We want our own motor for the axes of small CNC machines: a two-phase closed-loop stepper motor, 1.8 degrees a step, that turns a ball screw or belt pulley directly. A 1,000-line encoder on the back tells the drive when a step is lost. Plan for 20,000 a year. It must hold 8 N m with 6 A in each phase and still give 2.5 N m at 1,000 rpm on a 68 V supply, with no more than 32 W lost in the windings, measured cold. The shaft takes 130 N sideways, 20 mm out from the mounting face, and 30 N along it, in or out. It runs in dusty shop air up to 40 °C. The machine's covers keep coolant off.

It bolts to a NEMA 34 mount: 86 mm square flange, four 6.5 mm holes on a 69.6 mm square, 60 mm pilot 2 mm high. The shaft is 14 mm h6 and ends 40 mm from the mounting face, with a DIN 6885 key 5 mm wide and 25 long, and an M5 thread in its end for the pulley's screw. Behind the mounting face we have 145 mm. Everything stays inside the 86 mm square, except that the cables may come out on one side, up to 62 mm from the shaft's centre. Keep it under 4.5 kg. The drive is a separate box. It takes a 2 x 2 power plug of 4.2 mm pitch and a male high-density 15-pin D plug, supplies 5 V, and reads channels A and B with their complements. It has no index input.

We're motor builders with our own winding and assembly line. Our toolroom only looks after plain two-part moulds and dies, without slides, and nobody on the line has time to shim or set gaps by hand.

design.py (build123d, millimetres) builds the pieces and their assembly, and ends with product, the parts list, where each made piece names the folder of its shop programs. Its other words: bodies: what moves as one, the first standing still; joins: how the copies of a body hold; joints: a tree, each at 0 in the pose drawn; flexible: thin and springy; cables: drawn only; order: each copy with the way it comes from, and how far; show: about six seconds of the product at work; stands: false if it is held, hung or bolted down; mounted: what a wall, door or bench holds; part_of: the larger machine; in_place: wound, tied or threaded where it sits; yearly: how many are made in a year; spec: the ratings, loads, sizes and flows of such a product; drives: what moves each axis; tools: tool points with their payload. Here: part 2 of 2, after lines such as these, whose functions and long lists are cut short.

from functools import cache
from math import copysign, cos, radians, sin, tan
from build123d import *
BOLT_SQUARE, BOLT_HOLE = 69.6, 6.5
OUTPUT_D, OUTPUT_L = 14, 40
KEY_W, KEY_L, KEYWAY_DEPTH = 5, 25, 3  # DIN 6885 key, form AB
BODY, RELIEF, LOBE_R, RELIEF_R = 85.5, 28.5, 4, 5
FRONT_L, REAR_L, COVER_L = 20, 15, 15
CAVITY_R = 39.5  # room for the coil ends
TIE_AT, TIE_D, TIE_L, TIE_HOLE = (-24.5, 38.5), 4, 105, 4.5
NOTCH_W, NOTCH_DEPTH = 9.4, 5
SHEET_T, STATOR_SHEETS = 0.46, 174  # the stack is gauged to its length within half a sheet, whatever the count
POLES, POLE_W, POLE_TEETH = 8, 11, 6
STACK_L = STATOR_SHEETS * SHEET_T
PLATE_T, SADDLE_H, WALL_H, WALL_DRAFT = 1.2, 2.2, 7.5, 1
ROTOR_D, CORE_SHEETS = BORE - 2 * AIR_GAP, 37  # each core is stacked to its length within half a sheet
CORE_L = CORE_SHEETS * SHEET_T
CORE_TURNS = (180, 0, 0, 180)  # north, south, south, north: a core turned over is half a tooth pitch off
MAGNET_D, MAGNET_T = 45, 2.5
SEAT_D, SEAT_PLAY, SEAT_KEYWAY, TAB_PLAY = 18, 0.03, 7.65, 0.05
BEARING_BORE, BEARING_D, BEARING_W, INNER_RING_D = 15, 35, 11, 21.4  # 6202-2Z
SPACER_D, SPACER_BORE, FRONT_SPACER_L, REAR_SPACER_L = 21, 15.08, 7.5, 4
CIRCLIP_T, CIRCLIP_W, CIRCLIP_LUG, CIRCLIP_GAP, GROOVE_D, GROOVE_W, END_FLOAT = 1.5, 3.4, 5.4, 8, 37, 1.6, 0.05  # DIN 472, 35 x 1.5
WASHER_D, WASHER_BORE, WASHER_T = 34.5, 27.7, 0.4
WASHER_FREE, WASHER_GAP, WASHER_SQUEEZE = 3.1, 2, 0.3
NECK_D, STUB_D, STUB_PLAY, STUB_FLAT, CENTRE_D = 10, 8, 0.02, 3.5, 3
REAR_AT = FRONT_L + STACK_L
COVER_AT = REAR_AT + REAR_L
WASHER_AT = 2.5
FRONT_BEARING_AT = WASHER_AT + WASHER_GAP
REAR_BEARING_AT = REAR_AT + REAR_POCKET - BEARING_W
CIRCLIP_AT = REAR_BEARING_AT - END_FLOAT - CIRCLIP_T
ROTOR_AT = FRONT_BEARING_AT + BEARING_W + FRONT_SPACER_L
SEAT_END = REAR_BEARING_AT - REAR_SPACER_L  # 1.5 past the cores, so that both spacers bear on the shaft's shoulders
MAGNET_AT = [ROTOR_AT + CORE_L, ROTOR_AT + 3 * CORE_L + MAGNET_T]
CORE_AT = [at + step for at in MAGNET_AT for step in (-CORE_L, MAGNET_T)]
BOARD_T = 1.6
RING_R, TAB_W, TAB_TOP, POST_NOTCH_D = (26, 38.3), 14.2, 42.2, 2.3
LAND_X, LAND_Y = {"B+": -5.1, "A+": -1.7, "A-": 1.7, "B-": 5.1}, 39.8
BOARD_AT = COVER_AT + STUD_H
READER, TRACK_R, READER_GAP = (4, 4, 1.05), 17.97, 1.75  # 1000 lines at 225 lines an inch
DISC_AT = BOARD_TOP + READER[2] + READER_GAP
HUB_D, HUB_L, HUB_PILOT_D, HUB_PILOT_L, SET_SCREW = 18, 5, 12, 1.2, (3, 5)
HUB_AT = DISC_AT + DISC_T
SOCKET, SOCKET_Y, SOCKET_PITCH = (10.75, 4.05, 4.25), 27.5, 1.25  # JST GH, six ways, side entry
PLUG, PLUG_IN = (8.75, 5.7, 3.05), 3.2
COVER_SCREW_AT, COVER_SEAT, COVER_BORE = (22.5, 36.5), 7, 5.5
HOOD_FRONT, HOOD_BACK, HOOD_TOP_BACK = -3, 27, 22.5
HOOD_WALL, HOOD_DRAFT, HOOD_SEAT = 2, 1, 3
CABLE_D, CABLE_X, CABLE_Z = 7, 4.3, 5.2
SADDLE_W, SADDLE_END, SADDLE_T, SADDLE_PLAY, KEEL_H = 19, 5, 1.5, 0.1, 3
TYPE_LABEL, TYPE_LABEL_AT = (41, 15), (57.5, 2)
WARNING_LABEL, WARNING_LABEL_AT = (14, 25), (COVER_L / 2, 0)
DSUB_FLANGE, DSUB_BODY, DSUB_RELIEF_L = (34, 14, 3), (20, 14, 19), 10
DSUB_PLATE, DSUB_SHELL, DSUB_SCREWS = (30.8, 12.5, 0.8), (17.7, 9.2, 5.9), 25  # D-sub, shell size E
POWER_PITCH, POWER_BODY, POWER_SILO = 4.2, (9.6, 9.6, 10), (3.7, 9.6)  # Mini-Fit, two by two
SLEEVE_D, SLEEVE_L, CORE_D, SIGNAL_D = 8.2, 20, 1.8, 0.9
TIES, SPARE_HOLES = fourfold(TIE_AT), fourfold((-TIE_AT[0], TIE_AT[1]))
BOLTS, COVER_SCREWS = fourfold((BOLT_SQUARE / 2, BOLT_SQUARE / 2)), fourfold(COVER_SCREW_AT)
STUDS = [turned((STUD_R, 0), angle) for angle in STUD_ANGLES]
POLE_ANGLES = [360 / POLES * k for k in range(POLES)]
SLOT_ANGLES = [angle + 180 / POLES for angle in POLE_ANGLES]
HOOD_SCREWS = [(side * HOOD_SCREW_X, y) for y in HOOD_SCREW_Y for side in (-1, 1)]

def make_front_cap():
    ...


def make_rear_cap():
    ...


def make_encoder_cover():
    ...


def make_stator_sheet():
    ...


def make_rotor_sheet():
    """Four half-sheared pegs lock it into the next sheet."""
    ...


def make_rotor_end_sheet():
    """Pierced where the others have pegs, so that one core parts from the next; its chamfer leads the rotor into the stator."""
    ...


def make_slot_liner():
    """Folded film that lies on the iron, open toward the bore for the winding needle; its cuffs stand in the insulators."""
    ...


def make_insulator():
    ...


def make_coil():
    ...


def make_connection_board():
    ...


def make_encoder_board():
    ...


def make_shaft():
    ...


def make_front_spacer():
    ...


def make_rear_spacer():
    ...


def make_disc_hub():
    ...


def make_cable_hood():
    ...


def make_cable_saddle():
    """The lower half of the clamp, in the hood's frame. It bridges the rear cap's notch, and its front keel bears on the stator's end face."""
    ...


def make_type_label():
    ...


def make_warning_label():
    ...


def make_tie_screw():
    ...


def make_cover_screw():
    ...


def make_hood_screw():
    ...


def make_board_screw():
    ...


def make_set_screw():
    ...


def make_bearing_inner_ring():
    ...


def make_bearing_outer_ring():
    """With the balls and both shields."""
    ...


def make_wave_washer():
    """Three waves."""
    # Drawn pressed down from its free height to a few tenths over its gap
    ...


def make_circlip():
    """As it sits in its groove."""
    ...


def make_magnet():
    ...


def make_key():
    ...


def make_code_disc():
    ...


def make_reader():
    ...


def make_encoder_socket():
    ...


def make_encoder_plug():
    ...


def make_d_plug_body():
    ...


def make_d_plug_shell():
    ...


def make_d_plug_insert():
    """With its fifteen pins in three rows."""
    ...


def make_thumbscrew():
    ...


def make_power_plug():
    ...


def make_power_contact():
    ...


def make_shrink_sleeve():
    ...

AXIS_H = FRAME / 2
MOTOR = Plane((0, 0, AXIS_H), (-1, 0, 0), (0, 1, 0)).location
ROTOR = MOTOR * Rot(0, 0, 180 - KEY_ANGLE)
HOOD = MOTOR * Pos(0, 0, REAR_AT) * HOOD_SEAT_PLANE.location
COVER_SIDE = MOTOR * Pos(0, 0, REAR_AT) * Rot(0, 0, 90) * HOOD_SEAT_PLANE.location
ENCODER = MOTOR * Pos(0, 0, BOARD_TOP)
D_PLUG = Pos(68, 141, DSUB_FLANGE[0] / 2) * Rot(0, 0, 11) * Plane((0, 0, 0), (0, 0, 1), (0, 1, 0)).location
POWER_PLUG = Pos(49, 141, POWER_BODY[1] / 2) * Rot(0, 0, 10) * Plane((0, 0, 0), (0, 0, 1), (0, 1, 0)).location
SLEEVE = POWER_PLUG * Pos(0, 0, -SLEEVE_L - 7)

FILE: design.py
POWER_PINS = {"B-": (-1, -1), "A-": (1, -1), "A+": (-1, 1), "B+": (1, 1)}

if __name__ == "__main__":
    stator_sheet, rotor_sheet, insulator, coil, magnet = make_stator_sheet(), make_rotor_sheet(), make_insulator(), make_coil(), make_magnet()
    inner_ring, outer_ring, contact, thumbscrew = make_bearing_inner_ring(), make_bearing_outer_ring(), make_power_contact(), make_thumbscrew()
    tie_screw, cover_screw, hood_screw, board_screw = make_tie_screw(), make_cover_screw(), make_hood_screw(), make_board_screw()
    end_sheet, liner = make_rotor_end_sheet(), make_slot_liner()
    cores = [[Pos(0, 0, at + CORE_L / 2) * Rot(turn, 0, 0) * Pos(0, 0, (k + 0.5) * SHEET_T - CORE_L / 2) for k in range(CORE_SHEETS)]
             for at, turn in zip(CORE_AT, CORE_TURNS)]
    assembly = Compound(children=[
        MOTOR * make_front_cap(),  # Front cap-1
        *[MOTOR * Pos(0, 0, FRONT_L + k * SHEET_T) * stator_sheet for k in range(STATOR_SHEETS)],  # Stator sheet
        *[MOTOR * Pos(0, 0, FRONT_L + STACK_L / 2) * Rot(0, 0, angle) * liner for angle in SLOT_ANGLES],  # Slot liner
        MOTOR * Pos(0, 0, FRONT_L) * Rot(180, 0, 0) * insulator,  # Insulator-1
        MOTOR * Pos(0, 0, REAR_AT) * insulator,  # Insulator-2
        *[MOTOR * Pos(0, 0, FRONT_L + STACK_L / 2) * Rot(0, 0, angle) * coil for angle in POLE_ANGLES],  # Coil
        MOTOR * Pos(0, 0, REAR_AT + WALL_H) * make_connection_board(),  # Connection board-1
        MOTOR * Pos(0, 0, REAR_AT) * make_rear_cap(),  # Rear cap-1
        *[MOTOR * Pos(x, y, NOTCH_DEPTH) * Rot(180, 0, 20) * tie_screw for x, y in TIES],  # Tie screw
        ROTOR * make_shaft(),  # Shaft-1
        ROTOR * Plane((OUTPUT_D / 2 - KEYWAY_DEPTH, 0, -OUTPUT_L), (0, 1, 0), (1, 0, 0)).location * make_key(),  # Key-1
        *[ROTOR * place * rotor_sheet for core in cores for place in core[:-1]],  # Rotor sheet
        *[ROTOR * core[-1] * end_sheet for core in cores],  # Rotor end sheet
        *[ROTOR * Pos(0, 0, at) * magnet for at in MAGNET_AT],  # Magnet
        ROTOR * Pos(0, 0, ROTOR_AT - FRONT_SPACER_L) * make_front_spacer(),  # Front spacer-1
        ROTOR * Pos(0, 0, SEAT_END) * make_rear_spacer(),  # Rear spacer-1
        *[MOTOR * Pos(0, 0, at) * inner_ring for at in (FRONT_BEARING_AT, REAR_BEARING_AT)],  # Bearing inner ring
        *[MOTOR * Pos(0, 0, at) * outer_ring for at in (FRONT_BEARING_AT, REAR_BEARING_AT)],  # Bearing outer ring
        MOTOR * Pos(0, 0, WASHER_AT - WASHER_SQUEEZE / 2) * make_wave_washer(),  # Wave washer-1
        MOTOR * Pos(0, 0, CIRCLIP_AT) * make_circlip(),  # Circlip-1
        MOTOR * Pos(0, 0, BOARD_AT) * make_encoder_board(),  # Encoder board-1
        ENCODER * Pos(0, -TRACK_R) * make_reader(),  # Reader-1
        ENCODER * Pos(0, SOCKET_Y) * make_encoder_socket(),  # Encoder socket-1
        ENCODER * Pos(0, SOCKET_Y + SOCKET[1] / 2 - PLUG_IN, SOCKET[2] / 2) * make_encoder_plug(),  # Encoder plug-1
        *[ENCODER * Pos(x, y) * board_screw for x, y in STUDS],  # Board screw
        ROTOR * Pos(0, 0, HUB_AT) * make_disc_hub(),  # Disc hub-1
        ROTOR * Pos(0, 0, DISC_AT) * make_code_disc(),  # Code disc-1
        ROTOR * Pos(STUB_FLAT + SET_SCREW[1], 0, HUB_AT + HUB_L / 2) * Rot(0, 90, 0) * make_set_screw(),  # Set screw-1
        MOTOR * Pos(0, 0, COVER_AT) * make_encoder_cover(),  # Encoder cover-1
        *[MOTOR * Pos(x, y, COVER_AT + COVER_SEAT) * cover_screw for x, y in COVER_SCREWS],  # Cover screw
        HOOD * make_cable_saddle(),  # Cable saddle-1
        HOOD * make_cable_hood(),  # Cable hood-1
        *[HOOD * Pos(x, y, HOOD_SEAT) * hood_screw for x, y in HOOD_SCREWS],  # Hood screw
        Plane((BODY / 2, TYPE_LABEL_AT[0], AXIS_H + TYPE_LABEL_AT[1]), (0, 1, 0), (1, 0, 0)).location * make_type_label(),  # Type label-1
        COVER_SIDE * Pos(WARNING_LABEL_AT[1], REAR_L + WARNING_LABEL_AT[0]) * Rot(0, 0, 90) * make_warning_label(),  # Warning label-1
        D_PLUG * make_d_plug_body(),  # D plug body-1
        D_PLUG * make_d_plug_shell(),  # D plug shell-1
        D_PLUG * make_d_plug_insert(),  # D plug insert-1
        *[D_PLUG * Pos(side * DSUB_SCREWS / 2, 0) * thumbscrew for side in (-1, 1)],  # Thumbscrew
        POWER_PLUG * make_power_plug(),  # Power plug-1
        *[POWER_PLUG * Pos(x * POWER_PITCH / 2, y * POWER_PITCH / 2, 4) * contact for x, y in POWER_PINS.values()],  # Power contact
        SLEEVE * make_shrink_sleeve(),  # Shrink sleeve-1
    ])


def copies(name, count, first=1):
    return [f"{name}-{k}" for k in range(first, first + count)]


def station(place, at, way):
    """A point of a cable and its direction there, given in the frame of a piece."""
    here = (place * Pos(*at)).position
    return ["frame", list(here), list((place * Pos(Vector(at) + Vector(way).normalized())).position - here)]


def run(first, points, last):
    """A cable that hangs smoothly through the points."""
    line = [Vector(p) for p in (first[1], *points, last[1])]
    return [first, *[["frame", list(b), list(((b - a).normalized() + (c - b).normalized()).normalized())] for a, b, c in zip(line, line[1:], line[2:])], last]


def stacked(sheets, way):
    return [{"put": sheets[:1]}] + [put(sheet, way=way, travel=2) for sheet in sheets[1:]]


def put(*names, way, travel):
    return {"put": list(names), "from": list(way), "travel": travel}


FRONT, BACK, ABOVE = (0, -1, 0), (0, 1, 0), station(HOOD, (0, 0, 0), (0, 0, 1))[2]
KEY_SIDE = station(ROTOR, (0, 0, 0), (1, 0, 0))[2]
STATOR_STACK = copies("Stator sheet", STATOR_SHEETS)
CORES = [[*copies("Rotor sheet", CORE_SHEETS - 1, 1 + k * (CORE_SHEETS - 1)), f"Rotor end sheet-{k + 1}"] for k in range(len(CORE_AT))]
COILS, LINERS = copies("Coil", POLES), copies("Slot liner", POLES)
D_PLUG_PARTS = ["D plug body-1", "D plug shell-1", "D plug insert-1", "Thumbscrew-1", "Thumbscrew-2"]
POWER_PLUG_PARTS = ["Power plug-1", *copies("Power contact", 4)]
JACKET_END = SADDLE_END + 1
LAND_AT = REAR_AT + WALL_H + BOARD_T
PHASE_COLOURS = {"A+": "black", "A-": "red", "B+": "yellow", "B-": "blue"}
PHASE_LAY = {"B+": (1, 1), "A+": (1, -1), "A-": (-1, -1), "B-": (-1, 1)}
SIGNAL_COLOURS = {"+5V": "red", "GND": "white", "A+": "black", "A-": "blue", "B-": "green", "B+": "yellow"}
MOTOR_CABLE = [(0, 82, 93.5), (7, 64, 99), (20, 40, 99), (35, 20.5, 93.5), (48, 7.5, 82), (53, 6.5, 66), (54, 16, 43), (53.5, 31, 23.5), (53, 53, 10), (55.5, 72.5, 5), (56, 96, 5)]
ENCODER_CABLE = [(9, 83, 93.5), (21, 61.5, 93), (36, 41, 87), (49, 26, 75.5), (57, 19.5, 61), (61, 22.5, 43), (62, 33, 24), (63.5, 52, 8), (68, 73, 6.5), (73, 92, 11)]
D_PLUG_NAME = "moulded D-sub plug, high density, 15 pins, male, with thumbscrews"
POWER_PLUG_NAME = "Mini-Fit plug, 2 x 2 ways, 4.2 mm pitch, 9 A, with crimp contacts"

product = {
    "name": "NEMA 34 closed-loop stepper motor, 8 N m",
    "yearly": 20000,
    "pieces": {
        # Painted black all over and then turned bright on its mounting face, which the finish names
        "Front cap": {"folder": "front_cap", "material": "aluminium A380", "finish": "aluminium", "inside": "black paint"},
        "Rear cap": {"folder": "rear_cap", "material": "aluminium A380", "finish": "black paint"},
        "Encoder cover": {"folder": "encoder_cover", "material": "aluminium A380", "finish": "black paint"},
        "Stator sheet": {"folder": "stator_sheet", "material": "steel DC01", "finish": "black paint"},
        "Rotor sheet": {"folder": "rotor_sheet", "material": "steel DC01", "finish": "steel"},
        "Rotor end sheet": {"folder": "rotor_end_sheet", "material": "steel DC01", "finish": "steel"},
        "Slot liner": {"folder": "slot_liner", "material": "PET", "finish": "white plastic", "flexible": True},  # class B film, which springs open in its slot
        "Insulator": {"folder": "insulator", "material": "PA6-GF30 V0", "finish": "white plastic"},
        "Coil": {"folder": "coil", "material": "copper", "finish": "copper", "flexible": True},
        "Connection board": {"folder": "connection_board", "material": "FR4", "finish": "green plastic"},
        "Shaft": {"folder": "shaft", "material": "stainless steel 303", "finish": "stainless steel"},
        "Front spacer": {"folder": "front_spacer", "material": "aluminium 6061-T6", "finish": "aluminium"},
        "Rear spacer": {"folder": "rear_spacer", "material": "aluminium 6061-T6", "finish": "aluminium"},
        "Disc hub": {"folder": "disc_hub", "material": "aluminium 6061-T6", "finish": "aluminium"},
        "Encoder board": {"folder": "encoder_board", "material": "FR4", "finish": "green plastic"},
        "Cable hood": {"folder": "cable_hood", "material": "PA6-GF30", "finish": "black plastic"},
        "Cable saddle": {"folder": "cable_saddle", "material": "PA6-GF30", "finish": "black plastic"},
        "Type label": {"folder": "type_label", "material": "PET", "finish": "white plastic"},
        "Warning label": {"folder": "warning_label", "material": "PET", "finish": "white plastic"},
        "Tie screw": {"bought": f"long pan-head screw M{TIE_D} x {TIE_L}, cross recess, class 4.8", "material": "steel", "finish": "zinc steel", "grams": 10,
                      "threads": [{"male": True, "d": TIE_D, "pitch": 0.7, "from": [0, 0, 25 - TIE_L], "to": [0, 0, -TIE_L]}]},
        "Cover screw": {"bought": "ISO7045 M2.5x12", "finish": "blackened steel"},
        "Hood screw": {"bought": "ISO7045 M2.5x8", "finish": "blackened steel"},
        "Board screw": {"bought": "ISO7045 M2.5x5"},
        "Set screw": {"bought": "ISO4026 M3x5"},
        "Bearing inner ring": {"bought": "BEARING 6202"},
        "Bearing outer ring": {"bought": "BEARING 6202"},
        "Wave washer": {"bought": f"wave spring washer {WASHER_D} x {WASHER_BORE} x {WASHER_T}, {WASHER_FREE} high when free, 55 N at {WASHER_GAP}", "material": "spring steel",
                        "finish": "blackened steel", "grams": 1.1, "flexible": True},
        "Circlip": {"bought": f"internal circlip DIN 472 {BEARING_D} x {CIRCLIP_T}", "material": "spring steel", "finish": "blackened steel", "grams": 3.5, "flexible": True},
        "Key": {"bought": "parallel key DIN 6885 AB 5 x 5 x 25", "material": "steel C45", "finish": "steel", "grams": 4.8},
        "Magnet": {"bought": f"ring magnet NdFeB N42SH {MAGNET_D} x {SEAT_D + 0.1} x {MAGNET_T}, axial grain, delivered unmagnetised", "material": "neodymium",
                   "finish": "nickel", "grams": 25},
        "Code disc": {"bought": "reflective code disc, 1000 lines, 42 x 12 x 0.5", "material": "aluminium", "finish": "chrome", "grams": 1.7},
        "Reader": {"bought": "reflective optical encoder sensor AEDR-9820, 225 lines an inch, 5 V 30 mA, -40 to 115 C", "material": "epoxy",
                   "finish": "black plastic", "grams": 0.1},
        "Encoder socket": {"bought": "JST GH socket SM06B-GHS-TB, 6 ways, 1 A", "material": "PA6", "finish": "white plastic", "grams": 0.2},
        "Encoder plug": {"bought": "JST GH plug GHR-06V-S, 6 ways, 1 A", "material": "PA6", "finish": "white plastic", "grams": 0.2},
        "D plug body": {"bought": D_PLUG_NAME, "material": "PVC", "finish": "black plastic", "grams": 10},
        "D plug shell": {"bought": D_PLUG_NAME, "material": "steel", "finish": "nickel", "grams": 2.5},
        "D plug insert": {"bought": D_PLUG_NAME, "material": "PBT-GF30", "finish": "#1d4f9c plastic", "grams": 1},
        "Thumbscrew": {"bought": D_PLUG_NAME, "material": "steel", "finish": "black plastic", "grams": 2},
        "Power plug": {"bought": POWER_PLUG_NAME, "material": "PA6", "finish": "#f1ecdc plastic", "grams": 1.3},
        "Power contact": {"bought": POWER_PLUG_NAME, "material": "brass", "finish": "tin", "grams": 0.15},
        "Shrink sleeve": {"bought": "heat-shrink sleeve 9.5 x 20", "material": "polyolefin", "finish": "black rubber", "grams": 0.3},
    },
    "bodies": {
        "frame": ["Front cap-1"],
        "rotor": ["Shaft-1", "Key-1", *sum(CORES, []), *copies("Magnet", 2), "Front spacer-1", "Rear spacer-1", *copies("Bearing inner ring", 2),
                  "Disc hub-1", "Code disc-1", "Set screw-1"],
    },
    "joins": [
        *[[a, b, "weld"] for a, b in zip(STATOR_STACK, STATOR_STACK[1:])],
        *[[a, b, "crimp"] for core in CORES for a, b in zip(core, core[1:])],  # the die clinches each sheet's pegs into the next sheet
        *[[core[0], "Shaft-1", "glue"] for core in CORES],  # each core is bonded along its whole bore
        *[[CORES[k][end], magnet, "glue"] for k, end, magnet in ((0, 0, "Magnet-1"), (1, 0, "Magnet-1"), (2, -1, "Magnet-2"), (3, -1, "Magnet-2"))],
        # The retaining compound under the cores takes the spacers too
        ["Front spacer-1", "Shaft-1", "glue"], ["Rear spacer-1", "Shaft-1", "glue"],
        ["Bearing inner ring-1", "Shaft-1", "press"], ["Bearing inner ring-2", "Shaft-1", "press"], ["Key-1", "Shaft-1", "press"],
        ["Circlip-1", "Rear cap-1", "snap"],
        *[[liner, STATOR_STACK[-1], "glue"] for liner in LINERS],
        ["Insulator-1", STATOR_STACK[0], "glue"], ["Insulator-2", STATOR_STACK[-1], "glue"],
        *[[coil, insulator, "glue"] for coil in COILS for insulator in copies("Insulator", 2)],
        *[[coil, "Connection board-1", "solder"] for coil in COILS],
        ["Reader-1", "Encoder board-1", "solder"], ["Encoder socket-1", "Encoder board-1", "solder"],
        ["Encoder plug-1", "Encoder socket-1", "press"],  # held by its own latch
        # Medium-strength thread locker
        *[[screw, "Rear cap-1", "glue"] for screw in copies("Tie screw", 4) + copies("Board screw", 3) + copies("Cover screw", 4)],
        *[[screw, part, "glue"] for screw, part in zip(copies("Hood screw", 4), ["Rear cap-1"] * 2 + ["Encoder cover-1"] * 2)],
        ["Set screw-1", "Disc hub-1", "glue"],
        ["Code disc-1", "Disc hub-1", "glue"],
        ["Type label-1", STATOR_STACK[80], "glue"], ["Warning label-1", "Encoder cover-1", "glue"],
    ],
    "joints": [{"name": "shaft", "type": "hinge", "on": "frame", "moves": "rotor", "at": [0, 0, AXIS_H], "axis": list(FRONT)}],
    # The whole stator drives all four cores; 8 N m is the holding torque at 6 A in both phases, which falls to about 3 N m at 1000 rpm on 68 V
    "drives": [{"joint": "shaft", "by": [STATOR_STACK[STATOR_SHEETS // 2], CORES[1][-2]], "rated": 8, "peak": 8, "speed": 6000, "brake": False}],
    "tools": [{"on": "Shaft-1", "at": [0, -OUTPUT_L / 2, AXIS_H], "payload_kg": 13}],
    # Phases A and B: chopped from 48 to 68 V DC by the separate drive, 6 A each, through the power plug (1 B-, 2 A-, 3 A+, 4 B+; 9 A),
    #   four cores of 0.75 mm2 and the connection board to four coils in series.
    # +5 V, 100 mA: from the drive through the D plug (2 +5 V, 3 ground), the encoder cable and its socket to the reader and the line driver;
    #   A+, A-, B+ and B- go back on pins 1, 13, 11 and 12 to the drive's encoder input.
    # There is no brake, fan, fuse or stop button: the drive limits the current, and the machine's stop circuit cuts its supply.
    # The frame is earthed through its bare mounting face. The encoder cable's shield, on pin 6, is left undrawn
    # Behind the clamp all cores lie in a slack bow. The motor's cores are soldered through the notch, with the hood off
    "cables": [
        {"d": CABLE_D, "finish": "black rubber", "through": [station(HOOD, (-CABLE_X, JACKET_END, CABLE_Z), (0, -1, 0)), *run(
            station(HOOD, (-CABLE_X, HOOD_FRONT, CABLE_Z), (0, -1, 0)), MOTOR_CABLE, station(SLEEVE, (0, 0, 0), (0, 0, 1))),
            station(SLEEVE, (0, 0, SLEEVE_L), (0, 0, 1))]},
        {"d": CABLE_D, "finish": "black rubber", "through": [station(HOOD, (CABLE_X, JACKET_END, CABLE_Z), (0, -1, 0)), *run(
            station(HOOD, (CABLE_X, HOOD_FRONT, CABLE_Z), (0, -1, 0)), ENCODER_CABLE, station(D_PLUG, (0, 0, -DSUB_BODY[2] - DSUB_RELIEF_L), (0, 0, 1))),
            station(D_PLUG, (0, 0, 4 - DSUB_BODY[2]), (0, 0, 1))]},
        *[{"d": CORE_D, "finish": f"{PHASE_COLOURS[lead]} plastic", "through": [
            station(HOOD, (-CABLE_X + 1.2 * x, JACKET_END, CABLE_Z + 1.2 * z), (0, 1, 0)),
            station(MOTOR, (LAND_X[lead], TAB_TOP + 0.5, LAND_AT + 2.4), (0, -1, 0)),
            station(MOTOR, (LAND_X[lead], LAND_Y, LAND_AT), (0, -1, -2))]} for lead, (x, z) in PHASE_LAY.items()],
        *[{"d": CORE_D, "finish": f"{PHASE_COLOURS[lead]} plastic", "through": [
            station(SLEEVE, (1.2 * x, 1.2 * y, SLEEVE_L), (0, 0, 1)),
            station(POWER_PLUG, (x * POWER_PITCH / 2, y * POWER_PITCH / 2, 0), (0, 0, 1)),
            station(POWER_PLUG, (x * POWER_PITCH / 2, y * POWER_PITCH / 2, 6), (0, 0, 1))]} for lead, (x, y) in POWER_PINS.items()],
        *[{"d": SIGNAL_D, "finish": f"{colour} plastic", "through": [
            station(HOOD, (CABLE_X + k - 2.5, JACKET_END, CABLE_Z + 1), (0, 1, 0)),
            station(HOOD, (CABLE_X + k - 2.5, 17, CABLE_Z + 3), (0, 1, 0)),
            station(HOOD, (CABLE_X / 2 + k - 2.5, 22, 3.5), (0, 0, -1)),
            station(ENCODER, ((2.5 - k) * SOCKET_PITCH, CAVITY_R, SOCKET[2] / 2), (0, -1, 0)),
            station(ENCODER, ((2.5 - k) * SOCKET_PITCH, SOCKET_Y + SOCKET[1] / 2 - PLUG_IN + PLUG[1], SOCKET[2] / 2), (0, -1, 0))]}
          for k, colour in enumerate(SIGNAL_COLOURS.values())],
    ],
    "order": [
        # The sheets slide from the press onto a mandrel as one bundle, which is gauged to length under the clamp and welded
        {"group": "stator", "steps": [
            *stacked(STATOR_STACK, BACK), put(*LINERS, way=BACK, travel=85), put("Insulator-1", way=FRONT, travel=8), put("Insulator-2", way=BACK, travel=8),
            {"put": COILS[0::2], "in_place": "wound"}, {"put": COILS[1::2], "in_place": "wound"}, put("Connection board-1", way=BACK, travel=6)]},
        # The die stacks these sheets, and each core leaves it as one pack
        *[{"group": f"core {k + 1}", "steps": stacked(core, FRONT if turn else BACK)} for k, (core, turn) in enumerate(zip(CORES, CORE_TURNS))],
        # With cores and blank magnets bonded on, the rotor is ground between the shaft's centres, washed and varnished; then the bearing goes on
        {"group": "rotor", "steps": [
            {"put": ["Shaft-1"]}, put("Front spacer-1", way=FRONT, travel=65),
            put("@core 1", way=BACK, travel=106), put("Magnet-1", way=BACK, travel=90), put("@core 2", way=BACK, travel=86),
            put("@core 3", way=BACK, travel=70), put("Magnet-2", way=BACK, travel=52), put("@core 4", way=BACK, travel=50),
            put("Rear spacer-1", way=BACK, travel=33), put("Bearing inner ring-1", "Bearing outer ring-1", way=FRONT, travel=58)]},
        {"group": "front end", "steps": [{"put": ["Front cap-1"]}, put("Wave washer-1", way=BACK, travel=22)]},
        {"group": "encoder", "steps": [{"put": ["Encoder board-1"]}, put("Reader-1", "Encoder socket-1", way=BACK, travel=5)]},
        {"group": "code wheel", "steps": [{"put": ["Disc hub-1"]}, put("Code disc-1", way=FRONT, travel=5)]},
        {"group": "rear end", "steps": [
            {"put": ["Rear cap-1"]}, put("Bearing inner ring-2", "Bearing outer ring-2", way=FRONT, travel=18), put("Circlip-1", way=FRONT, travel=6)]},
        {"put": ["@rotor"]},
        # The press pushes on the bearing's inner ring, by a sleeve through the cap
        put("@rear end", way=BACK, travel=32),
        put("@stator", way=FRONT, travel=155),
        put("@front end", way=FRONT, travel=65),
        put(*copies("Tie screw", 4), way=FRONT, travel=115),
        # The closed motor is magnetised between two opposed coils, so that the magnets' south poles face each other
        put("@encoder", way=BACK, travel=12),
        put(*copies("Board screw", 3), way=BACK, travel=10),
        put("@code wheel", way=BACK, travel=8),
        put("Set screw-1", way=KEY_SIDE, travel=8),
        put("Encoder plug-1", way=(0, 0, 1), travel=16),
        put("Encoder cover-1", way=BACK, travel=15),
        put(*copies("Cover screw", 4), way=BACK, travel=22),
        put("Cable saddle-1", way=ABOVE, travel=6),
        # Both cables are laid in the saddle from above, and the motor's four cores are soldered to their lands
        put("Cable hood-1", way=ABOVE, travel=14),
        put(*copies("Hood screw", 4), way=ABOVE, travel=20),
        put("Key-1", way=KEY_SIDE, travel=6),
        put("Type label-1", "Warning label-1", way=(1, 0, 0), travel=5),
        put("Shrink sleeve-1", way=BACK, travel=25),
        put(*POWER_PLUG_PARTS, way=BACK, travel=25),
        # The D plug comes moulded on its cable
        put(*D_PLUG_PARTS, way=BACK, travel=40),
    ],
    "show": [{"move": {"shaft": 90}, "seconds": 0.7}, {"move": {"shaft": 180}, "seconds": 0.7}, {"move": {"shaft": 270}, "seconds": 0.7},
             {"move": {"shaft": 990}, "seconds": 2, "steady": True}, {"move": {"shaft": 0}, "seconds": 2}],
    "stands": False, "mounted": ["Front cap-1"], "part_of": "CNC machine axis",
    "spec": {
        "grams": 3800, "volts": 68, "watts": 32,  # the watts are the rated copper loss at full current, cold
        "mates": [["Front cap-1", f"holes {BOLT_SQUARE}"]],  # NEMA 34
        "loads": [{"on": "Shaft-1", "newtons": 130, "way": [0, 0, -1], "at": [0, -OUTPUT_L / 2, AXIS_H]},
                  {"on": "Shaft-1", "newtons": 30, "way": list(BACK), "at": [0, -OUTPUT_L, AXIS_H]},
                  {"joint": "shaft", "newton_metres": 8}],
    },
}
